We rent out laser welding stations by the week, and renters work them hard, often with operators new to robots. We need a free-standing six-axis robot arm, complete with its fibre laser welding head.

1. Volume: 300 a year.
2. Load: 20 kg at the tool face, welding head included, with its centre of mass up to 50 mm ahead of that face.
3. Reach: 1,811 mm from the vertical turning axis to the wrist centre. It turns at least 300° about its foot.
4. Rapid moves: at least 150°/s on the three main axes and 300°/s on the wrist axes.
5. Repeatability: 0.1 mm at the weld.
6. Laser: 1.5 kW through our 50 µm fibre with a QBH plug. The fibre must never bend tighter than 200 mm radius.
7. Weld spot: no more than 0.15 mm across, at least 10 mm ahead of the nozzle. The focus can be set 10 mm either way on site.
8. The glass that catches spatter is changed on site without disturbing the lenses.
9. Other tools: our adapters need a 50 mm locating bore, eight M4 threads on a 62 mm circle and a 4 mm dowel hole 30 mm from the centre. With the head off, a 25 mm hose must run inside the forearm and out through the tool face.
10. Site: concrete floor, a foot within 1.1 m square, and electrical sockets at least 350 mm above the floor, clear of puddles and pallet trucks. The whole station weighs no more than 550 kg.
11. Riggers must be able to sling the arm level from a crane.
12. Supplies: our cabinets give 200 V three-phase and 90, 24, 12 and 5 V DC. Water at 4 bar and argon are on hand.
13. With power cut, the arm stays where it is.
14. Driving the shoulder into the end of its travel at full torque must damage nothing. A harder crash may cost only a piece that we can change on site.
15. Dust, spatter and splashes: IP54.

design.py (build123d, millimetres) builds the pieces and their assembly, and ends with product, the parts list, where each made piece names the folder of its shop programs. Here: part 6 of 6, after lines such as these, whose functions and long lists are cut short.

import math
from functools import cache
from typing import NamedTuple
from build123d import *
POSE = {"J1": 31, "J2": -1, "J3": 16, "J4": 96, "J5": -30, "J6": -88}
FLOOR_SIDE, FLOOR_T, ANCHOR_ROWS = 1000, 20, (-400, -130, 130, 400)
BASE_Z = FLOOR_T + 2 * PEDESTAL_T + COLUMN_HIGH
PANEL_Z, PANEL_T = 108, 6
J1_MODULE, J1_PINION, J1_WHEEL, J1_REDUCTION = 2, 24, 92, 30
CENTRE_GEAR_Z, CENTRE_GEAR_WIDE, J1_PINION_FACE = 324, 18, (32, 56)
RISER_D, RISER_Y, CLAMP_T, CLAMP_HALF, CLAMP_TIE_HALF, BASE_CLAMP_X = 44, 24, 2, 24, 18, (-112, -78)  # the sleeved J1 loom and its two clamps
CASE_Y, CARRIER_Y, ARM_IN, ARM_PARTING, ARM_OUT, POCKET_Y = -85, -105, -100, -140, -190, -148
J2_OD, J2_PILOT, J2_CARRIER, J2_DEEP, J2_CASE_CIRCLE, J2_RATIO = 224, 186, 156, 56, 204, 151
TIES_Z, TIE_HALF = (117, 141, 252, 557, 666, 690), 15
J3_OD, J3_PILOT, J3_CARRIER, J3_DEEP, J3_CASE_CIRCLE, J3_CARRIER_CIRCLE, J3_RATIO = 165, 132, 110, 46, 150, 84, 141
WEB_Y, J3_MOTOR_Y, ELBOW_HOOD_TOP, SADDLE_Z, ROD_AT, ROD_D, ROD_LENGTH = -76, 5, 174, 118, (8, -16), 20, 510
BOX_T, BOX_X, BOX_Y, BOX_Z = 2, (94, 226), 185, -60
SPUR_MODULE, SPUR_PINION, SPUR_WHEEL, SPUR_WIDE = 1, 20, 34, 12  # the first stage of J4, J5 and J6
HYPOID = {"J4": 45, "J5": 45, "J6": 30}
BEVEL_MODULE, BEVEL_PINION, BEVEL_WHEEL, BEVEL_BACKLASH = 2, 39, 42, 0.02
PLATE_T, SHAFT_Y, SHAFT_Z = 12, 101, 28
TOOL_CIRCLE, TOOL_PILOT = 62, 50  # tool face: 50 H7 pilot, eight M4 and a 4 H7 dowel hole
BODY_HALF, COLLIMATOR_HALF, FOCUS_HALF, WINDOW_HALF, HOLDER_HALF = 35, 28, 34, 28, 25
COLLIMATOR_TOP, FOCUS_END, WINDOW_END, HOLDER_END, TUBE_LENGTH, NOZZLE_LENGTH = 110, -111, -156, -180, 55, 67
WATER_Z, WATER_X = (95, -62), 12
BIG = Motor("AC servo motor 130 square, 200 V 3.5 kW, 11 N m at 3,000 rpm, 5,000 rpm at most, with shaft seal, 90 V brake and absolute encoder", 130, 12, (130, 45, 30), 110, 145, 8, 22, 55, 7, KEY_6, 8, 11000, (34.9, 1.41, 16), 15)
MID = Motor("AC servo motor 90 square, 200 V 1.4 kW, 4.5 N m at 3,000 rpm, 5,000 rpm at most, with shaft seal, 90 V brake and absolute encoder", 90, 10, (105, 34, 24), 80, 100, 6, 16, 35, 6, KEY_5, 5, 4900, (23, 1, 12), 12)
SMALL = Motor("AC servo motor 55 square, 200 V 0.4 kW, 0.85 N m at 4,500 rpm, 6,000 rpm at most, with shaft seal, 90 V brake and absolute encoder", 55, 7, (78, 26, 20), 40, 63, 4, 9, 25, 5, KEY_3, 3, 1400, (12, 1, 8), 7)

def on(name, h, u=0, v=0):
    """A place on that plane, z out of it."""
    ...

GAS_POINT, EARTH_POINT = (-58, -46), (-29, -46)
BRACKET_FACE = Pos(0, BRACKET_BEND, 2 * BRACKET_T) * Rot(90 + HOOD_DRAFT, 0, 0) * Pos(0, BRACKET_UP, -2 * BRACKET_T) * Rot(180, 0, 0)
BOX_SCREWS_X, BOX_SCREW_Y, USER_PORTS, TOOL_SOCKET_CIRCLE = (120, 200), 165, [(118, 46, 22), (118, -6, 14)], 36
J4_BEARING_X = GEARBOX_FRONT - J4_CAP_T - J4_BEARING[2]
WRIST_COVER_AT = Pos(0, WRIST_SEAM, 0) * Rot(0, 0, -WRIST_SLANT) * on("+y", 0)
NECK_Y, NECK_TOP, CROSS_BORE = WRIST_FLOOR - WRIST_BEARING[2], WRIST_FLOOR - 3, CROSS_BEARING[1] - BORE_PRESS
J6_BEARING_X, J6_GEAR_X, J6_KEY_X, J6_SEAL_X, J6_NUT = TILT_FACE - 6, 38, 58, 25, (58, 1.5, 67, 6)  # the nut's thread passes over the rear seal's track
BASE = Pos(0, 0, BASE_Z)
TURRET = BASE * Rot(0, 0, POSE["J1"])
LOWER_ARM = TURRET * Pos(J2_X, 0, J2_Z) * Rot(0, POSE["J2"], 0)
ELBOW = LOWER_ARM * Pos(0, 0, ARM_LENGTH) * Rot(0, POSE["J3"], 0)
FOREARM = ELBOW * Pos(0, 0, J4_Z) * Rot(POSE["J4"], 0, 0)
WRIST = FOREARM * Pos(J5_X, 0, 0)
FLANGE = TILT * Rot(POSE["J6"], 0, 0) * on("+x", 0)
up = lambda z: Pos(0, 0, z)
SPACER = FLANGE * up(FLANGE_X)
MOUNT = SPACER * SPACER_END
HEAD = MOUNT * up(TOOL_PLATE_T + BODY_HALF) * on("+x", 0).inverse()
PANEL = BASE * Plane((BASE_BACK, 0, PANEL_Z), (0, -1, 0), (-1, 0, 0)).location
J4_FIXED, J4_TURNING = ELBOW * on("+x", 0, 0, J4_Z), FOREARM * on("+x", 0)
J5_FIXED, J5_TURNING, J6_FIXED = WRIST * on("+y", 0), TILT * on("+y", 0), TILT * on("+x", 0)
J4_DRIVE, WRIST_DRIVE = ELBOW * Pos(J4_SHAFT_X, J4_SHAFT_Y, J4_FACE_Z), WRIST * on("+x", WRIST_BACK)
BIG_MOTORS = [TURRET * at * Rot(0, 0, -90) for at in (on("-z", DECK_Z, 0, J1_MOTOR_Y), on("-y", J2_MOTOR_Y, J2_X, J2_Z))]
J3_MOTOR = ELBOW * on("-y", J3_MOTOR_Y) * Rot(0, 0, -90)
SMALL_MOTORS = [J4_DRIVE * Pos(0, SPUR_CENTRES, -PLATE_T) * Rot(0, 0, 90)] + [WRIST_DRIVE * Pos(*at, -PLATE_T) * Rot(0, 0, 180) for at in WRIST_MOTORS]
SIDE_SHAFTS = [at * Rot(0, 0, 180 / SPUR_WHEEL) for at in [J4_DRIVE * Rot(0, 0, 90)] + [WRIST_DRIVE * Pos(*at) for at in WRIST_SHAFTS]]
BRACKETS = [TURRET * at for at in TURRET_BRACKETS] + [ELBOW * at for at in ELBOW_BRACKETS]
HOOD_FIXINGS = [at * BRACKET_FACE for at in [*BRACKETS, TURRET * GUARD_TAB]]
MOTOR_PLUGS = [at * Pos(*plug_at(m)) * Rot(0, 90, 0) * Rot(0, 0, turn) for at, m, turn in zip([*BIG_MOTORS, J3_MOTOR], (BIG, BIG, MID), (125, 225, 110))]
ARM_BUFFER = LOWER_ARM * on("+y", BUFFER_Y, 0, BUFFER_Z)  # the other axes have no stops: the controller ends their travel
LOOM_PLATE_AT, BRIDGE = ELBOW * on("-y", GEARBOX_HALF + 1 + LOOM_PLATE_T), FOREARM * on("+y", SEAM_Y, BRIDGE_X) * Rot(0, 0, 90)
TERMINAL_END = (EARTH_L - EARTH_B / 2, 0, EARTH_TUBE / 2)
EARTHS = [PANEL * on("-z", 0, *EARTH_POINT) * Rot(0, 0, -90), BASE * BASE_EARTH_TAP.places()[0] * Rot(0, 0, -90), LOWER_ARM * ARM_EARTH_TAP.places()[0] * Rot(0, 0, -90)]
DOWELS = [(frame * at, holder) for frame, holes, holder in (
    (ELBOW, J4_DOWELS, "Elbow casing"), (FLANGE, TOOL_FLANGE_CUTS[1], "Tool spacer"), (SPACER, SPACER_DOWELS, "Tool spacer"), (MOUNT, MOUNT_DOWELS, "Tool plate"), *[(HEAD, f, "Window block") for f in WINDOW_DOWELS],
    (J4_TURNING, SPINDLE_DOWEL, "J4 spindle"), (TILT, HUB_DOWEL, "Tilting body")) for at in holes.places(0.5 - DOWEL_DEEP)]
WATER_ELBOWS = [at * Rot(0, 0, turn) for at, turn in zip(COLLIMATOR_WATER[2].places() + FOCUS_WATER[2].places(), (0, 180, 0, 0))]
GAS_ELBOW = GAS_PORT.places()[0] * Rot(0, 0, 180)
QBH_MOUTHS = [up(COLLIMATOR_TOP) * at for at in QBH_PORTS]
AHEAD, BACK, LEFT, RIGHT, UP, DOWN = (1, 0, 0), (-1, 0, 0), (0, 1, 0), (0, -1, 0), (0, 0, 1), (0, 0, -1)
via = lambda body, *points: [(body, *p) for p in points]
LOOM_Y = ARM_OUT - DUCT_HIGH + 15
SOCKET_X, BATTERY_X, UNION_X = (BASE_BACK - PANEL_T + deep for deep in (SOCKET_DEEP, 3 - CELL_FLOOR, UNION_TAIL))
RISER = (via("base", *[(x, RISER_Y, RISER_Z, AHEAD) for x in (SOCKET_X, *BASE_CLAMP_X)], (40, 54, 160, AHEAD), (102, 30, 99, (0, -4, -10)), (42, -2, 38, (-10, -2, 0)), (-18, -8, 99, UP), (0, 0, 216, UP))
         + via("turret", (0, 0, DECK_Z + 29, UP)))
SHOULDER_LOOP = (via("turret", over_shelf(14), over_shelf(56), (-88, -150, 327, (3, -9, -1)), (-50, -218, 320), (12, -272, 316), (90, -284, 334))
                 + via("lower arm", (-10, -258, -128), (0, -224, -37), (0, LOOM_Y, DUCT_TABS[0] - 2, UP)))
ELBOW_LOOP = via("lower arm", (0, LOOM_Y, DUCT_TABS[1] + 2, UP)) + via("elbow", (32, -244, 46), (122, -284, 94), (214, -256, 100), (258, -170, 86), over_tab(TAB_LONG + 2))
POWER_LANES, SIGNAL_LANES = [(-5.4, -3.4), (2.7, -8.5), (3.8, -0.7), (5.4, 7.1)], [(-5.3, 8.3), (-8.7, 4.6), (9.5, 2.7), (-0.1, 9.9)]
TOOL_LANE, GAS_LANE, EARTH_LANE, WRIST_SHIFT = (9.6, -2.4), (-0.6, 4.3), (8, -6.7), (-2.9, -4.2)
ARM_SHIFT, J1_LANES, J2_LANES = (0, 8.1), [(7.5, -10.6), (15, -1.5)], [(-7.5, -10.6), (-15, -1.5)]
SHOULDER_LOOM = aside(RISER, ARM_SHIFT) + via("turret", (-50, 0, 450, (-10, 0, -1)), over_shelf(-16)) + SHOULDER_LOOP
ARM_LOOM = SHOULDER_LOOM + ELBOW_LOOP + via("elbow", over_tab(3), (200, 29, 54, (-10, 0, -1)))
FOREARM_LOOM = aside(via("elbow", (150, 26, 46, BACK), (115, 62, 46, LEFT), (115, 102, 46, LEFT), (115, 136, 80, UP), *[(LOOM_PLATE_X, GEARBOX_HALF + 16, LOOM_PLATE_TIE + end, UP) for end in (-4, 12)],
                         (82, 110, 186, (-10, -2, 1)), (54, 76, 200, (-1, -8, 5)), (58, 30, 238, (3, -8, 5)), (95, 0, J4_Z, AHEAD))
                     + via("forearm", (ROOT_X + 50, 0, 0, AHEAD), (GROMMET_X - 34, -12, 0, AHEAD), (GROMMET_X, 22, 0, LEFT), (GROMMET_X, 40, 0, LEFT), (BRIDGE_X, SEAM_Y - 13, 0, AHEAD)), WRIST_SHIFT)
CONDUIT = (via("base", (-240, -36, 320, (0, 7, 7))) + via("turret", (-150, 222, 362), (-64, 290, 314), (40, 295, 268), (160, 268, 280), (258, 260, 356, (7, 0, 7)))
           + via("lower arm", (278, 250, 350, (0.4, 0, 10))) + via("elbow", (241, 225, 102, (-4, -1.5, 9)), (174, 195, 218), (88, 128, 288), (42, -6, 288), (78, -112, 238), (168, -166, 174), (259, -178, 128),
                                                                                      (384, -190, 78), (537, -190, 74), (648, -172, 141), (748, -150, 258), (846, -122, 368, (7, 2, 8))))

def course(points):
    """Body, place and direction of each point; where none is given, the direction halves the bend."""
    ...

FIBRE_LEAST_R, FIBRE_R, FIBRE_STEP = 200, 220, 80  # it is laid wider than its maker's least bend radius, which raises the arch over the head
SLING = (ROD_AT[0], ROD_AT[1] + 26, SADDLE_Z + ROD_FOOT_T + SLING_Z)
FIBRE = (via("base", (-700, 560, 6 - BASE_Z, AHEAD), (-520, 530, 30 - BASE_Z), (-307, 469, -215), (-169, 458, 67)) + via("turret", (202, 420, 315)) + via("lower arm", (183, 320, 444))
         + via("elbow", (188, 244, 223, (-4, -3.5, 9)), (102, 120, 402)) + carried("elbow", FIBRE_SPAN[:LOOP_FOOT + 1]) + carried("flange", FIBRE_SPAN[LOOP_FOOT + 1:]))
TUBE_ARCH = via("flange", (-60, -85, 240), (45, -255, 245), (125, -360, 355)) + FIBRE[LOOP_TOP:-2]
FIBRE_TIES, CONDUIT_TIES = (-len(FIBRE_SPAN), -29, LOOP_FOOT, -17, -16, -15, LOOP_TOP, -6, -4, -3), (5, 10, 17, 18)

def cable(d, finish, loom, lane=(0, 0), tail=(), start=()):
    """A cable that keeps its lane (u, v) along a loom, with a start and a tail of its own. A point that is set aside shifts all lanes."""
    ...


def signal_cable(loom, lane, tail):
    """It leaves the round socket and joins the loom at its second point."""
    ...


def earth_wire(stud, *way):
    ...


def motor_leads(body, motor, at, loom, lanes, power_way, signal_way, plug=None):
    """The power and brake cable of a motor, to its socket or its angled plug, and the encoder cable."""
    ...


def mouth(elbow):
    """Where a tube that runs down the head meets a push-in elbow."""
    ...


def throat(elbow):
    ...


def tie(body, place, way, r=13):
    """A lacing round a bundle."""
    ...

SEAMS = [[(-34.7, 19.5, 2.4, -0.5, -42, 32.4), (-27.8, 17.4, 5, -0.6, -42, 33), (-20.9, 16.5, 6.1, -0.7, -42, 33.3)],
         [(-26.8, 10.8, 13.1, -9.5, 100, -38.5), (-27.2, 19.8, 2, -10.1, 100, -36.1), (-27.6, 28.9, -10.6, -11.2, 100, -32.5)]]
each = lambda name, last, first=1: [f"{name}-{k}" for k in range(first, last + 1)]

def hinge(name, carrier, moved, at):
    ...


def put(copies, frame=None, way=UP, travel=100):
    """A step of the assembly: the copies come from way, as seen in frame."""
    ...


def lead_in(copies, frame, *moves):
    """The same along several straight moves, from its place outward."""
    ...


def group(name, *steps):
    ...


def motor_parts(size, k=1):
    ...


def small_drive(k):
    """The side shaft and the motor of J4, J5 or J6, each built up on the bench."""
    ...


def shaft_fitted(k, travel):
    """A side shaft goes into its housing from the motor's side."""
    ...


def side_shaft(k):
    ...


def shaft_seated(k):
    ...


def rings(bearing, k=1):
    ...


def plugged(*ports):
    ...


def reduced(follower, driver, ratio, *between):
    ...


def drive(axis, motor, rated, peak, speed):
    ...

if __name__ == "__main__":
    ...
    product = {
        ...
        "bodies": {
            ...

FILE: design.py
            "forearm": ["Lubricant plug-9", "Sealing ring-9", "Cable tie-8", "J4 spindle-1", "J4 bearing inner ring-1", "J4 hypoid ring-1", "J4 key-1", "J4 lock nut-1",
                "J4 ring shim-1", "J4 tail bearing inner ring-1", "Dowel-12", *each("Wrist dowel", 2), *each("Small motor stator", 3, 2), *each("Small motor brake", 3, 2),
                *each("Small motor encoder", 3, 2), *each("Small motor encoder board", 3, 2), *each("Small motor O-ring", 3, 2), *each("Small motor screw", 12, 5),
                *shaft_seated(2), *shaft_seated(3), "Forearm-1", "Hose pipe-1", "Lead grommet-1", *each("Driver way cap", 6), *each("Forearm washer", 8), *each("Forearm screw", 8), *each("Forearm lid", 2),
                *each("Lid screw", 8), "Loom bridge-1", *each("Loom bridge screw", 2), "Wrist plate O-ring-1", "Wrist cover O-ring-1", "Forearm cover-1",
                *each("Forearm cover screw", 10), "Wrist motor plate-1", "Wrist housing-1", *each("Wrist screw", 4), "Wrist cover-1", *each("Wrist cover screw", 7),
                "Wrist tie screw-1", *each("Wrist plate screw", 4), "Wrist bearing outer ring-1", "Wrist seal-1", "J5 retainer-1", *each("Retainer screw", 8)],
            "wrist": ["Lubricant plug-10", "Sealing ring-10", "Wrist bearing inner ring-1", "Wrist bearing outer ring-2", "Wrist seal-2", "J5 hub-1",
                *each("J5 hub screw", 8), "J5 hypoid ring-1", *each("J5 ring screw", 8), "Tilting body-1", "J5 hub O-ring-1", "J6 cap O-ring-1",
                "Dowel-13", "Wrist gear shim-1", *each("Cross shaft bearing outer ring", 2), "J6 rear seal-1", "J6 bearing cap-1", *each("J6 cap screw", 8)],
            "J3 rotor": ["J3 reducer input-1", "J3 input screw-1", "Medium motor rotor-1", "Medium key-1"],
            "flange": [*each("Dowel", 11, 3), "Wrist gear shim-2", "Wrist bearing inner ring-2", "Tool flange-1", "Bevel wheel-1", "J6 key-1", "J6 lock nut-1", "Tool spacer-1", *each("Spacer screw", 8),
                "Tool plate-1", *each("Tool plate screw", 4), *each("Head mount screw", 4), "Head body-1", "Collimator block-1", "Focus block-1", "Window block-1",
                "Nozzle holder-1", *each("Collimator screw", 4), *each("Focus block screw", 4), *each("Nose screw", 4), "Collimator lens-1", "Focus lens-1",
                *each("Lens O-ring", 2), "Lens ring-1", "Focus sleeve-1", *each("Glass drawer", 2), *each("Drawer screw", 4), *each("Cover glass", 2),
                *each("Glass O-ring", 2), "Viewing mirror-1", "Mirror screw-1", "Head side cover-1", "Focus side cover-1", *each("Side cover screw", 8), "Fibre socket-1", "Focus lock ring-1",
                *each("Glass ring", 2), *each("Drawer O-ring", 2), "Nozzle tube-1", "Nozzle-1", "Port cap-1", "Weld camera-1", *each("Camera screw", 2), *each("Push-in elbow", 5), *each("Water plug", 4)],
            "J4 rotor": ["Small motor rotor-1", "Small key-1", "Motor pinion-1", "Motor pinion washer-1", "Motor pinion screw-1"],
            "J5 rotor": ["Small motor rotor-2", "Small key-2", "Motor pinion-2", "Motor pinion washer-2", "Motor pinion screw-2"],
            "J6 rotor": ["Small motor rotor-3", "Small key-3", "Motor pinion-3", "Motor pinion washer-3", "Motor pinion screw-3"],
            **{f"J{k + 3} side shaft": side_shaft(k) for k in (1, 2, 3)},
            "cross shaft": ["Bevel pinion shaft-1", *each("Cross shaft bearing inner ring", 2), *each("Cross shaft shim", 2), "Cross shaft spacer-1", "J6 hypoid ring-1", "Cross shaft washer-1",
                "Cross shaft screw-1"],
        },
        "joins": [
            *[[a, b, "weld"] for a in ("Pedestal foot-1", "Pedestal top-1") for b in ["Pedestal column-1"] + each("Gusset", 8)],
            *[[a, "Pedestal column-1", "weld"] for a in each("Gusset", 8)],
            ["Fibre rod-1", "Rod foot-1", "weld"], ["Hose pipe-1", "Forearm-1", "glue"],
            *[[a, "Cable cover-1", "tie"] for a in each("Cable tie", 6)], ["Cable tie-7", "Harness bracket-1", "tie"], ["Cable tie-8", "Loom bridge-1", "tie"], ["Cable tie-9", "Loom plate-1", "tie"],
            *[[a, "Junction tray-1", "tie"] for a in each("Cable tie", 11, 10)],
            *[[a, f"{b} loom clamp-1", "tie"] for a, b in zip(each("Heavy cable tie", 4), ("Base", "Base", "Turret", "Turret"))],
            *[[a, b, "press"] for a, b in (
                ("Tube seal-1", "Turret-1"), ("Tube seal-2", "Back plate-1"), ("J4 seal-1", "J4 bearing cap-1"), ("Wrist seal-1", "Wrist housing-1"), ("Wrist seal-2", "J6 bearing cap-1"),
                *zip(each("Cable tube bush", 2), ["Cable tube-1"] * 2), ("Rod cap-1", "Fibre rod-1"), ("Core hole plug-1", "Elbow casing-1"), *zip(each("Bracket nut", 6), each("Hood bracket", 6)), *zip(each("Tray nut", 2), ["Junction tray-1"] * 2),
                ("J6 rear seal-1", "Tilting body-1"), ("J1 bearing inner ring-1", "Centre gear-1"), ("J4 tail bearing inner ring-1", "J4 spindle-1"), ("Bracket nut-7", "Motor guard-1"),
                *zip(each("Pinion bearing", 3), ["Elbow casing-1"] + ["Wrist housing-1"] * 2), *zip(each("Driver way cap", 6), ["Forearm-1"] * 6), ("Lead grommet-1", "Hose pipe-1"), ("J2 buffer-1", "Buffer pin-1"),
                *zip(each("Cross shaft bearing inner ring", 2), ["Bevel pinion shaft-1"] * 2), *zip(each("Cross shaft bearing outer ring", 2), ["J5 hub-1"] * 2),
                *[(f"Dowel-{k}", f"{holder}-1") for k, (_, holder) in enumerate(DOWELS, 1)], *zip(each("Wrist dowel", 2), ["Wrist housing-1"] * 2), *zip(each("Base dowel", 2), ["Pedestal top-1"] * 2),
                *[(ring, f"J{k // 2 + 4} hypoid pinion-1") for k, ring in enumerate(each("Wheel bearing inner ring", 6))])],
        ],
        # The ranges are the bare arm's; the controller keeps the head off the forearm, the base and the floor.
        # Each axis has a pair of zero marks across its joint. They tell the motor's turn after a battery loss or a motor change, and the encoder tells the rest.
        "joints": [
            hinge("J1", "base", "turret", TURRET),
            hinge("J2", "turret", "lower arm", LOWER_ARM * on("+y", CASE_Y)),
            hinge("J3", "lower arm", "elbow", ELBOW * on("+y", CASE_Y)),
            hinge("J4", "elbow", "forearm", J4_FIXED * up(J4_BEARING_X)),
            hinge("J5", "forearm", "wrist", J5_FIXED * up(NECK_Y)),
            hinge("J6", "wrist", "flange", J6_FIXED * up(J6_BEARING_X)),
            hinge("centre gear", "turret", "centre gear", TURRET * up(CENTRE_GEAR_Z)),
            hinge("cross shaft", "wrist", "cross shaft", J5_TURNING * up(NECK_Y)),
            *[hinge(f"J{k} rotor", body, f"J{k} rotor", at) for k, (body, at) in enumerate(zip(["turret"] * 2 + ["elbow"] * 2 + ["forearm"] * 2, BIG_MOTORS + [J3_MOTOR] + SMALL_MOTORS), 1)],
            *[hinge(f"J{k} side shaft", body, f"J{k} side shaft", at) for k, (body, at) in enumerate(zip(("elbow", "forearm", "forearm"), SIDE_SHAFTS), 4)],
        ],
        "couples": [
            reduced("centre gear", "J1", J1_REDUCTION, "J1 reducer input", "J1 reducer carrier"),
            {"follows": "J1 rotor", "drive": "centre gear", "ratio": J1_WHEEL / J1_PINION, "between": ["J1 pinion-1", "Centre gear-1"]},
            reduced("J2 rotor", "J2", -J2_RATIO, "J2 reducer input", "J2 reducer carrier"),
            reduced("J3 rotor", "J3", J3_RATIO, "J3 reducer input", "J3 reducer carrier"),
            reduced("J4 side shaft", "J4", HYPOID["J4"], "J4 hypoid pinion", "J4 hypoid ring"),
            reduced("J5 side shaft", "J5", HYPOID["J5"], "J5 hypoid pinion", "J5 hypoid ring"),
            {"follows": "cross shaft", "drive": "J6", "ratio": -BEVEL_WHEEL / BEVEL_PINION, "between": ["Bevel pinion shaft-1", "Bevel wheel-1"]},
            # Tilting J5 also turns the J6 side shaft, which the controller makes up for; the couple holds for J5 at rest
            reduced("J6 side shaft", "cross shaft", HYPOID["J6"], "J6 hypoid pinion", "J6 hypoid ring"),
            *[{"follows": f"J{k + 3} rotor", "drive": f"J{k + 3} side shaft", "ratio": -SPUR_WHEEL / SPUR_PINION, "between": [f"Motor pinion-{k}", f"Spur wheel-{k}"]} for k in (1, 2, 3)],
        ],
        # Rated: the motor's torque x the ratio x 0.8 (cycloidal) or 0.7 (hypoid), or the reducer's rating if that is less. Peak: 2.5 x rated.
        # Speed is that of rapid moves: 3,740, 4,400 and 4,230 rpm at the motors of J1 to J3, where their back EMF is 146 V at most of the 200.
        # Rated torque lasts up to the motors' rated speed (156, 119 and 127 degrees a second), and beyond it for the length of a move.
        "drives": [
            drive("J1", motor_parts("Large", 1), 980, 2450, 195),
            drive("J2", motor_parts("Large", 2), 1320, 3300, 175),
            drive("J3", motor_parts("Medium"), 500, 1250, 180),
            drive("J4", motor_parts("Small", 1), 45, 112, 360),
            drive("J5", motor_parts("Small", 2), 45, 112, 360),
            {**drive("J6", motor_parts("Small", 3), 30, 75, 550), "with": "J5"},
        ],
        "tools": [{"on": "Tool flange-1", "at": list(SPACER.position), "payload_kg": 20}],
        # Supply, from the controller's cabinet with its breaker and fuses, through the harness and signal sockets:
        #   motors    200 V three-phase from six servo amplifiers; each has its earth core, on the socket's frame
        #             J1, J2: 20 A, peak 50 A, 4 x 4 mm2 and a pair in a 15 mm cable, six 70 A poles; J3: 8.4 A, peak 21 A, 4 x 1.5 mm2 and a pair in a 12 mm cable, three 40 A poles
        #             J4 to J6: peak 8 A, six ETFE cores of 0.75 mm2 in a 7 mm cable, nine 10 A poles
        #   brakes    90 V DC, 0.4 A each, a pair in the motor's power cable, by twelve 10 A poles from the brake output; the cabinet's stop buttons cut amplifiers and brakes
        #   encoders  5 V, 0.3 A each, and their serial pair, in a 5 mm cable each, by 36 poles of the signal socket to the amplifiers' feedback inputs
        #   backup    6 V from the four D cells to two more poles of the signal socket, bridged there to the backup pair of each encoder cable
        #   camera    12 V, 0.2 A from the laser's cabinet, along the fibre
        #   tool      24 V, 1 A and six signals from the controller, by eight poles of the signal socket, to the socket on the junction box
        #   earth     6 mm2 from the socket to a screw in the base and to one in the panel, each on a toothed washer; cable tube and pedestal by their bare
        #             machined faces on the base; turret, elbow and forearm by their motors' earth cores; the lower arm by 4 mm2 along the loom to a screw of its own,
        #             and its cable cover by toothed washers under its four screws
        "cables": [
            *motor_leads("turret", BIG, BIG_MOTORS[0], RISER, J1_LANES, [(37, 47, 461, (7, 7, 0)), (70, 77, 456, (7, 7, -1)), (85, 116, 446, (0, 10, -3)), (85, 176, 431, LEFT)],
                         [(30, 44, 472, (7, 7, 0)), (72, 92, 472, LEFT), (72, 165, 520), (50, 182, 566), (20, 190, 575, BACK)], MOTOR_PLUGS[0]),
            *motor_leads("turret", BIG, BIG_MOTORS[1], RISER, J2_LANES, [(47, 33, 460, (8, 6, 0))], [(50, 14, 440, (8, 5, 0)), (96, 50, 412), (150, 90, 398, (7, 7, 0)), (178, 150, 410, LEFT), (156, 204, 450)], MOTOR_PLUGS[1]),
            *motor_leads("elbow", MID, J3_MOTOR, ARM_LOOM, [POWER_LANES[0], SIGNAL_LANES[0]], [(140, 44, 10), (88, 62, -46, (-7, 2, -7))],
                         [(140, 58, 12), (84, 94, -36, (-9, 4, -3)), (50, 125, -58), (18, 151, -60, (-9, 4, 1))], MOTOR_PLUGS[2]),
            *motor_leads("elbow", SMALL, SMALL_MOTORS[0], ARM_LOOM, [POWER_LANES[1], SIGNAL_LANES[1]], [(146, 60, 36), (138, 112, 12, LEFT), (164, 138, 6, AHEAD)],
                         [(152, 50, 16), (146, 100, -36, LEFT), (168, 124, -41, AHEAD)]),
            *[lead for k, z in ((1, SHAFT_Z), (2, -SHAFT_Z)) for lead in motor_leads(
                "forearm", SMALL, SMALL_MOTORS[k], ARM_LOOM + FOREARM_LOOM, [POWER_LANES[k + 1], SIGNAL_LANES[k + 1]], [(552, 11, 1.2 * z, AHEAD)], [(510, 24, z, AHEAD)])],
            signal_cable(ARM_LOOM, TOOL_LANE, via("elbow", (142, 50, 58), (134, 110, 44, LEFT), (USER_PORTS[0][0], BOX_Y - 12, USER_PORTS[0][1], LEFT))),
            *[cable(2, colour, via("base", (BATTERY_X, -24, z, AHEAD), (BATTERY_X + 12, -12, z, LEFT), (BATTERY_X + 12, 36, z, LEFT), (BATTERY_X, 48, z, BACK), (SOCKET_X, 48, z, BACK)))
              for z, colour in ((PANEL_Z - 13, "red plastic"), (PANEL_Z - 16, "black plastic"))],
            earth_wire(EARTHS[0], (SOCKET_X + 14, 16, PANEL_Z + 18, (0, -8, 6)), (SOCKET_X, -4, PANEL_Z + 31, BACK)),
            earth_wire(EARTHS[1], (SOCKET_X, 50, PANEL_Z + 59, (-6, -8, 0))),
            cable(4, "green plastic", SHOULDER_LOOM + via("lower arm", (0, LOOM_Y, TIES_Z[2] + 10, UP)), EARTH_LANE,
                  via("lower arm", (*(LOWER_ARM.inverse() * EARTHS[2] * up(1) * Pos(*TERMINAL_END)).position, UP))),
            cable(RISER_D, "black fabric", RISER[1:]),  # a greased sleeve from clamp to clamp keeps the leads off the tube
            cable(22, "black fabric", FOREARM_LOOM[3:11], [-c for c in WRIST_SHIFT]),  # the wrist motors' leads twist in this sleeve
            cable(38, "grey fabric", SHOULDER_LOOP), cable(38, "grey fabric", ELBOW_LOOP),  # the loom's two sleeves
            cable(44, "black plastic", CONDUIT),
            {**cable(11, "#ecd92a plastic", FIBRE), "least_bend_radius": FIBRE_LEAST_R},  # the process fibre
            cable(4, "white plastic", FIBRE[:-2], (-6, 5), via("flange", (34, 0, 200), (BODY_HALF + 11, 0, 52, DOWN))),
            # Water: from the chiller by the blue hoses, which stay outside the base, and by the conduit through the fibre's plug, the collimator and the focus block, and back.
            *[cable(16, "#1838c8 plastic", via("base", (x - 190, 640, 8 - BASE_Z), (x - 120, 500, FLOOR_T + 12 - BASE_Z, (5, -9, 1)), (x - 20, 290, -190), (x + 34, 110, 16, (1, -9, 2)), (x + 36, -10, 40, (-1, -9, 3)),
                                               (x, -72, 150, UP), (x + 4, -68, 235), (x + 25.5, -36, 320, (0, 7, 7)))) for x in (-274, -257)],
            cable(6, "white plastic", CONDUIT + TUBE_ARCH, (0, 8.5), via("flange", (0, 15, 250, DOWN), (*QBH_MOUTHS[0].position, DOWN))),
            cable(6, "clear", via("flange", (*QBH_MOUTHS[1].position, RIGHT), (-12, -54, 170, DOWN), mouth(WATER_ELBOWS[0]))),
            cable(6, "white plastic", via("flange", mouth(WATER_ELBOWS[1]), (WATER_X, -47, 35, DOWN), mouth(WATER_ELBOWS[3]))),
            cable(6, "white plastic", CONDUIT + TUBE_ARCH, (0, -8.5), via("flange", (-4, -44, 200), (-WATER_X, -53, WATER_Z[0], DOWN), mouth(WATER_ELBOWS[2]))),
            # Shielding gas, from the valve in the laser's cabinet: along the loom to the elbow's outlet, then into the slit conduit and on to the nozzle.
            cable(6, "clear", ARM_LOOM[1:], GAS_LANE, via("elbow", (140, 44, 28), (118, 104, -2, LEFT), (USER_PORTS[1][0], BOX_Y - 12, USER_PORTS[1][1], LEFT)),
                  via("base", (UNION_X, -GAS_POINT[0], PANEL_Z + GAS_POINT[1], AHEAD))),
            cable(6, "clear", CONDUIT[7:] + TUBE_ARCH, (-8, 3.5), via("flange", (22, 26, 200), (80, 52, 135), (126, 72, 40, DOWN), (70, 58, -50), (8, 42, FOCUS_END), mouth(GAS_ELBOW)),
                  via("elbow", (USER_PORTS[1][0], BOX_Y + 12, USER_PORTS[1][1], LEFT), (164, 244, -6, AHEAD), (246, 240, 44))),
            *[tie(*course(FIBRE)[k]) for k in FIBRE_TIES], *[tie(*course(CONDUIT)[k], 23.5) for k in CONDUIT_TIES],
            *[tie(*course(via("elbow", (*ROD_AT, z, UP), (*ROD_AT, z + 1)))[0], 11.5) for z in (CONDUIT[CONDUIT_TIES[1]][3], SLING[2])],
        ],
        "order": [
            *[step for k in (1, 2, 3) for step in small_drive(k)],
            group("J1 motor", put(motor_parts("Large", 1)), put("Large motor O-ring-1", BIG_MOTORS[0]),
                  put("Large motor key-1", BIG_MOTORS[0], AHEAD), *[put(f"J1 pinion{part}-1", BIG_MOTORS[0]) for part in ("", " washer", " screw")]),
            group("J2 motor", put(motor_parts("Large", 2)), put("Large motor O-ring-2", BIG_MOTORS[1]),
                  put("Large motor key-2", BIG_MOTORS[1], AHEAD), put("J2 reducer input-1", BIG_MOTORS[1]), put("J2 input screw-1", BIG_MOTORS[1])),
            group("J3 motor", put(motor_parts("Medium")), put("Medium motor O-ring-1", J3_MOTOR),
                  put("Medium key-1", J3_MOTOR, AHEAD), put("J3 reducer input-1", J3_MOTOR), put("J3 input screw-1", J3_MOTOR)),
            group("J1 reducer", put(["J1 reducer case-1", "J1 reducer carrier-1", "J1 reducer input-1"]), put("J1 case O-ring-1", BASE),
                  put("Centre gear-1", BASE), put(each("Centre gear screw", 6), BASE), put(rings("J1 bearing"), BASE)),
            *[group(f"{axis} reducer", put([f"{axis} reducer case-1", f"{axis} reducer carrier-1"]), put(f"{axis} case O-ring-1", TURRET, LEFT)) for axis in ("J2", "J3")],
            *[group(f"bracket {k}", put(f"Hood bracket-{k}"), put(f"Bracket nut-{k}", at * BRACKET_FACE, DOWN)) for k, at in enumerate(BRACKETS, 1)],
            group("junction tray", put("Junction tray-1"), put(each("Tray nut", 2), ELBOW, UP, 140)),
            group("turret", put("Turret-1"), put("Tube seal-1", BASE, DOWN), put("@J1 reducer", BASE, DOWN), put(each("J1 case screw", 11), BASE, DOWN), *plugged(1, 2)),
            group("cable tube", put("Cable tube-1"), put("Cable tube bush-1", BASE, DOWN), put("Cable tube bush-2", BASE)),
            group("base", put("Base-1"), put(["Cable tube O-ring-1", "J1 carrier O-ring-1"], BASE), put("@cable tube", BASE), put(each("Cable tube screw", 4), BASE, UP, 200), put("@turret", BASE, UP, 200),
                  put(each("J1 carrier screw", 9), BASE, DOWN, 260), *[put(f"Earth {part}-2", EARTHS[1]) for part in ("washer", "lug", "screw")],
                  put("Base loom clamp-1", BASE, DOWN, 260), put(each("Loom clamp screw", 2), BASE, DOWN, 260), put("Turret loom clamp-1", BASE), put(each("Loom clamp screw", 4, 3), BASE),
                  {"put": each("Heavy cable tie", 4), "in_place": "tied"}),
            group("motor guard", put("Motor guard-1"), put("Bracket nut-7", HOOD_FIXINGS[6], DOWN, 200)),
            *[group(f"root screw {k}", put(f"Forearm screw-{k}"), put(f"Forearm washer-{k}", FOREARM, BACK)) for k in range(1, 9)],
            *[group(f"case screw {k}", put(f"J3 case screw-{k}"), put(f"J3 case washer-{k}", TURRET, RIGHT)) for k in range(1, 13)],
            group("fibre socket", put("Fibre socket-1"), put("Focus lock ring-1", HEAD, DOWN)),
            group("panel", put("Connector panel-1"), put(["Harness socket-1", "Signal socket-1", "Battery box-1", "Hose union-1"], PANEL), put(each("Socket screw", 8) + each("Battery box screw", 2), PANEL),
                  *[put(f"Earth {part}-1", EARTHS[0]) for part in ("washer", "lug", "screw")], *[put(cell, PANEL) for cell in each("Backup cell", 4)], put("Battery lid-1", PANEL), put(each("Battery lid screw", 2), PANEL)),
            group("J4 spindle", put("J4 spindle-1"), put(rings("J4 bearing"), J4_TURNING, DOWN, 150), put("J4 ring shim-1", J4_TURNING, DOWN, 150), put("J4 key-1", J4_TURNING, AHEAD), put("Dowel-12", J4_TURNING)),
            group("back plate", put("Back plate-1"), put("Back plate O-ring-1", J4_FIXED), put("Tube seal-2", J4_FIXED, DOWN)),
            *[group(name.lower(), put(f"{name}-1"), put(f"{ring} O-ring-1", frame, way)) for name, ring, frame, way in (
                ("J4 motor plate", "J4 plate", J4_DRIVE, UP), ("Wrist motor plate", "Wrist plate", WRIST_DRIVE, UP), ("Wrist cover", "Wrist cover", WRIST * WRIST_COVER_AT, DOWN))],
            group("elbow", put("Elbow casing-1"), put("@J4 spindle", ELBOW, AHEAD, 170), put("J4 cap O-ring-1", ELBOW, AHEAD), put("J4 bearing cap-1", ELBOW, AHEAD), put([*each("J4 cap screw", 12), "J4 seal-1"], ELBOW, AHEAD),
                  put("J4 hypoid ring-1", ELBOW, BACK, 320), put("J4 lock nut-1", ELBOW, BACK, 280), put(rings("J4 tail bearing"), ELBOW, BACK, 240), put("@back plate", ELBOW, BACK, 230), put(each("Back plate screw", 6), ELBOW, BACK, 230),
                  *shaft_fitted(1, 320), put(each("Dowel", 2), ELBOW, DOWN, 200), put("@j4 motor plate", ELBOW, DOWN, 200), put(each("J4 plate screw", 4), ELBOW, DOWN, 200),
                  put("@J4 motor", ELBOW, DOWN, 220), put(each("Small motor screw", 4), ELBOW, DOWN, 200), put("Oil sight glass-1", ELBOW, LEFT), *plugged(6, 7, 8),
                  put("Core hole plug-1", ELBOW, RIGHT), put("Loom plate-1", ELBOW, LEFT), put(each("Loom plate screw", 2), ELBOW, LEFT)),
            group("tool flange", put("Tool flange-1"), put(rings("Wrist bearing", 2), FLANGE, DOWN), put("Wrist gear shim-2", FLANGE, DOWN), put("J6 key-1", FLANGE, AHEAD), put("Bevel wheel-1", FLANGE, DOWN), put("J6 lock nut-1", FLANGE, DOWN)),
            group("tool spacer", put("Tool spacer-1"), put("Dowel-3", FLANGE, DOWN), put(each("Dowel", 5, 4), MOUNT)),
            group("tool plate", put("Tool plate-1"), put(each("Dowel", 7, 6), MOUNT)),
            group("window block", put("Window block-1"), put(each("Dowel", 9, 8), HEAD), put(each("Dowel", 11, 10), HEAD, DOWN)),
            group("buffer", put("Buffer pin-1"), put("J2 buffer-1", ARM_BUFFER)),
            group("forearm", put("Forearm-1"), put("Hose pipe-1", FOREARM, BACK, 420), put("Lead grommet-1", FOREARM, LEFT, 130)),
            group("bevel pinion", put("Bevel pinion shaft-1"), put("Cross shaft shim-1", J5_TURNING)),
            group("J5 hub", put("J5 hub-1"), put(rings("Cross shaft bearing", 1), J5_TURNING, DOWN), put("@bevel pinion", J5_TURNING, DOWN), put("Cross shaft spacer-1", J5_TURNING),
                  put(rings("Cross shaft bearing", 2), J5_TURNING), put("Cross shaft shim-2", J5_TURNING)),
            group("tilting body", put("Tilting body-1"), put("J6 rear seal-1", J6_FIXED), put("@tool flange", J6_FIXED), put("J6 cap O-ring-1", J6_FIXED), put("J6 bearing cap-1", J6_FIXED), put([*each("J6 cap screw", 8), "Wrist seal-2"], J6_FIXED),
                  put(["J5 hub O-ring-1", "Dowel-13"], J5_TURNING), put("@J5 hub", J5_TURNING), put(each("J5 hub screw", 8), J5_TURNING), *plugged(10)),
            group("wrist", put("Wrist housing-1"), put("Wrist seal-1", WRIST, LEFT), put(rings("Wrist bearing", 1), WRIST, LEFT), put("J5 retainer-1", WRIST, LEFT), put(each("Retainer screw", 8), WRIST, LEFT),
                  put("@tilting body", WRIST, RIGHT), put("Wrist gear shim-1", WRIST, LEFT), put("J5 hypoid ring-1", WRIST, LEFT), put(each("J5 ring screw", 8), WRIST, LEFT), put("J6 hypoid ring-1", WRIST, LEFT), put("Cross shaft washer-1", WRIST, LEFT),
                  put("Cross shaft screw-1", WRIST, LEFT), *shaft_fitted(2, 180), *shaft_fitted(3, 180), put(each("Wrist dowel", 2), WRIST, BACK), put("@wrist motor plate", WRIST, BACK), put(each("Wrist plate screw", 4), WRIST, BACK),
                  put("@J5 motor", WRIST, BACK), put("@J6 motor", WRIST, BACK), put(each("Small motor screw", 12, 5), WRIST, BACK, 150),
                  put("@wrist cover", WRIST * WRIST_COVER_AT), put(each("Wrist cover screw", 7), WRIST * WRIST_COVER_AT), *plugged(9)),
            group("junction cover", put("Junction cover-1"), put("Gas outlet-1", ELBOW, LEFT), put(["Tool socket-1", "Gas outlet nut-1"], ELBOW, RIGHT, 140),
                  put(each("Tool socket screw", 4), ELBOW, LEFT), put("Tool socket cap-1", ELBOW, LEFT)),
            group("fibre rod", put("Rod foot-1"), put("Fibre rod-1", ELBOW)),
            *[group(f"drawer {k}", put(f"Glass drawer-{k}"), put(f"Cover glass-{k}", HEAD), put(f"Glass O-ring-{k}", HEAD), put(f"Glass ring-{k}", HEAD), put(f"Drawer O-ring-{k}", HEAD, BACK)) for k in (1, 2)],
            group("collimator", put("Collimator block-1"), put("Collimator lens-1", HEAD, DOWN), put("Lens O-ring-1", HEAD, DOWN), put("Lens ring-1", HEAD, DOWN)),
            group("focus block", put("Focus block-1"), put("Focus lens-1", HEAD), put("Lens O-ring-2", HEAD), put("Focus sleeve-1", HEAD)),

            group("head", put("Head body-1"), put("Viewing mirror-1", HEAD, DOWN), put("Mirror screw-1", HEAD, RIGHT),
                  put("@collimator", HEAD), put(each("Collimator screw", 4), HEAD, DOWN), put("@focus block", HEAD, DOWN), put(each("Focus block screw", 4), HEAD, UP, 170),
                  put("@window block", HEAD, DOWN), put("Nozzle holder-1", HEAD, DOWN), put(each("Nose screw", 4), HEAD, DOWN), put("Nozzle tube-1", HEAD, DOWN), put("Nozzle-1", HEAD, DOWN),
                  put("@drawer 1", HEAD, AHEAD), put("@drawer 2", HEAD, AHEAD), put([*each("Drawer screw", 4), "Port cap-1", "Water plug-2", "Water plug-4"], HEAD, AHEAD),
                  put(["Water plug-1", "Water plug-3"], HEAD, BACK),
                  put(["Head side cover-1", "Focus side cover-1", *each("Push-in elbow", 4)], HEAD, RIGHT),
                  put(each("Side cover screw", 8), HEAD, RIGHT), put("Push-in elbow-5", HEAD, LEFT), put("@fibre socket", HEAD)),
            group("lower arm", put("Lower arm-1"), put([*each("Grease way O-ring", 2), "J3 inner O-ring-1", "J3 outer O-ring-1"], TURRET, LEFT), *plugged(3, 4, 5),
                  *[put(f"Earth {part}-3", EARTHS[2]) for part in ("washer", "lug", "screw")]),
            group("pedestal", put("Pedestal foot-1"), put("Pedestal column-1", BASE), put(each("Gusset", 8), BASE, UP, 350), put("Pedestal top-1", BASE), put(each("Base dowel", 2), BASE)),
            put("Floor plate-1"), put(each("Floor anchor", 12), BASE), put("@pedestal", BASE), put("@base", BASE),
            *[lead_in(each(name, first + k + 1, first + k), BASE, (0, 0, rise), (out, 0, 0)) for name, first, rise in (
                ("Bolt washer", 1, 10), ("Pedestal bolt", 1, 45), ("Bolt washer", 5, 10), ("Base bolt", 1, 70), ("Base nut", 1, -30)) for k, out in ((0, -400), (2, 400))],
            put("@panel", PANEL), put(each("Panel screw", 4), PANEL), put(["Harness bracket-1", "J2 stop block-1"], BASE), put(each("Harness bracket screw", 2) + each("Stop block screw", 2), BASE),
            put("Eye thread plug-1", BASE), put("@J2 reducer", TURRET, RIGHT), put(each("J2 case screw", 16), TURRET, RIGHT),
            put("@lower arm", TURRET, RIGHT), put(each("J2 carrier screw", 15), TURRET, RIGHT), put("@buffer", TURRET, LEFT), put("J2 buffer screw-1", TURRET, LEFT),
            *[put(f"@bracket {k}", TURRET, LEFT) for k in (1, 2, 3)], put(each("Bracket screw", 3), TURRET, LEFT), put("@J1 motor", BASE, UP, 350), put(each("Large motor screw", 4), BASE, UP, 300),
            put("@motor guard", BASE, UP, 250), put(each("Guard screw", 2), TURRET, LEFT), put("@J2 motor", TURRET, LEFT, 300), put(each("Large motor screw", 8, 5), TURRET, LEFT, 250),
            put("@J3 reducer", TURRET, LEFT), put(each("J3 carrier screw", 12), TURRET, LEFT), put("@elbow", TURRET, LEFT), *[put(f"@case screw {k}", TURRET, LEFT, 150) for k in range(1, 13)],
            put("@J3 motor", TURRET, LEFT, 150), put(each("Medium motor screw", 4), TURRET, LEFT, 200),
            put("Large motor plug-1", TURRET, LEFT), lead_in(["Large motor plug-2"], TURRET, (0, 0, -20), (0, 200, 0)), put("Medium motor plug-1", ELBOW, DOWN),
            put("@junction tray", ELBOW, DOWN, 200), *[put(f"@bracket {k}", TURRET, LEFT, 200) for k in (4, 5, 6)], put(each("Tray screw", 2) + each("Bracket screw", 6, 4), TURRET, LEFT, 200),
            put("@forearm", FOREARM, AHEAD), *[put(f"@root screw {k}", FOREARM, AHEAD, 450) for k in range(1, 9)], put(each("Driver way cap", 6), FOREARM, AHEAD),
            put("@wrist", FOREARM, AHEAD, 160), put(each("Wrist screw", 4), FOREARM, AHEAD, 50), put("Wrist tie screw-1", FOREARM, BACK, 120),
            put("Forearm lid-1", FOREARM), put(each("Lid screw", 4), FOREARM), put("Forearm lid-2", FOREARM, DOWN), put(each("Lid screw", 8, 5), FOREARM, DOWN),
            put("Loom bridge-1", BRIDGE), put(each("Loom bridge screw", 2), BRIDGE), {"put": each("Cable tie", 11, 8), "in_place": "tied"},
            put("Forearm cover-1", FOREARM, LEFT), put(each("Forearm cover screw", 10), FOREARM, LEFT),
            put("Cable cover-1", TURRET, RIGHT), put(each("Cover earth washer", 4), TURRET, RIGHT), put(each("Cable cover screw", 4), TURRET, RIGHT), {"put": each("Cable tie", 7), "in_place": "tied"},
            put(["Turret hood-1", "Elbow hood-1"], TURRET, LEFT, 220), *[put(f"Hood {part}-{k}", at, UP, 14) for k, at in enumerate(HOOD_FIXINGS, 1) for part in ("washer", "screw")],
            put("@junction cover", TURRET, LEFT, 140), put(each("Junction cover screw", 2), ELBOW, DOWN), put("@fibre rod", ELBOW), put([*each("Rod foot screw", 2), "Rod cap-1"], ELBOW),
            put("@tool spacer", FLANGE), put(each("Spacer screw", 8), FLANGE, UP, 120), put("@tool plate", MOUNT), put(each("Tool plate screw", 4), MOUNT), put("@head", MOUNT),
            put(each("Head mount screw", 4), MOUNT), put("Weld camera-1", MOUNT), put(each("Camera screw", 2), MOUNT),
        ],
        "show": [*[{"move": dict(zip(POSE, angles)), "seconds": 0.7 if k else 1.1, "steady": k > 0} for seam in SEAMS for k, angles in enumerate(seam)], {"move": dict.fromkeys(POSE, 0), "seconds": 1.2}],
        "stands": False,
        "mounted": ["Floor plate-1", *each("Floor anchor", 12)],
        "spec": {"grams": 491000, "volts": 200, "mates": [["Tool flange-1", f"PCD {TOOL_CIRCLE}"]],
                 "flows": [*[{"of": "water", "bar": 4, "in": throat(a), "out": throat(b), "bore": 2.5} for a, b in (WATER_ELBOWS[:2], WATER_ELBOWS[2:])],
                           {"of": "water", "bar": 4, **{end: list((HEAD * at * up(-3)).position) for end, at in zip(("in", "out"), QBH_MOUTHS)}, "bore": 2.5},
                           {"of": "argon", "bar": 0.1, "in": throat(GAS_ELBOW), "out": list((HEAD * up(HOLDER_END - TUBE_LENGTH - NOZZLE_LENGTH + 2)).position), "bore": 2.5}]},
    }
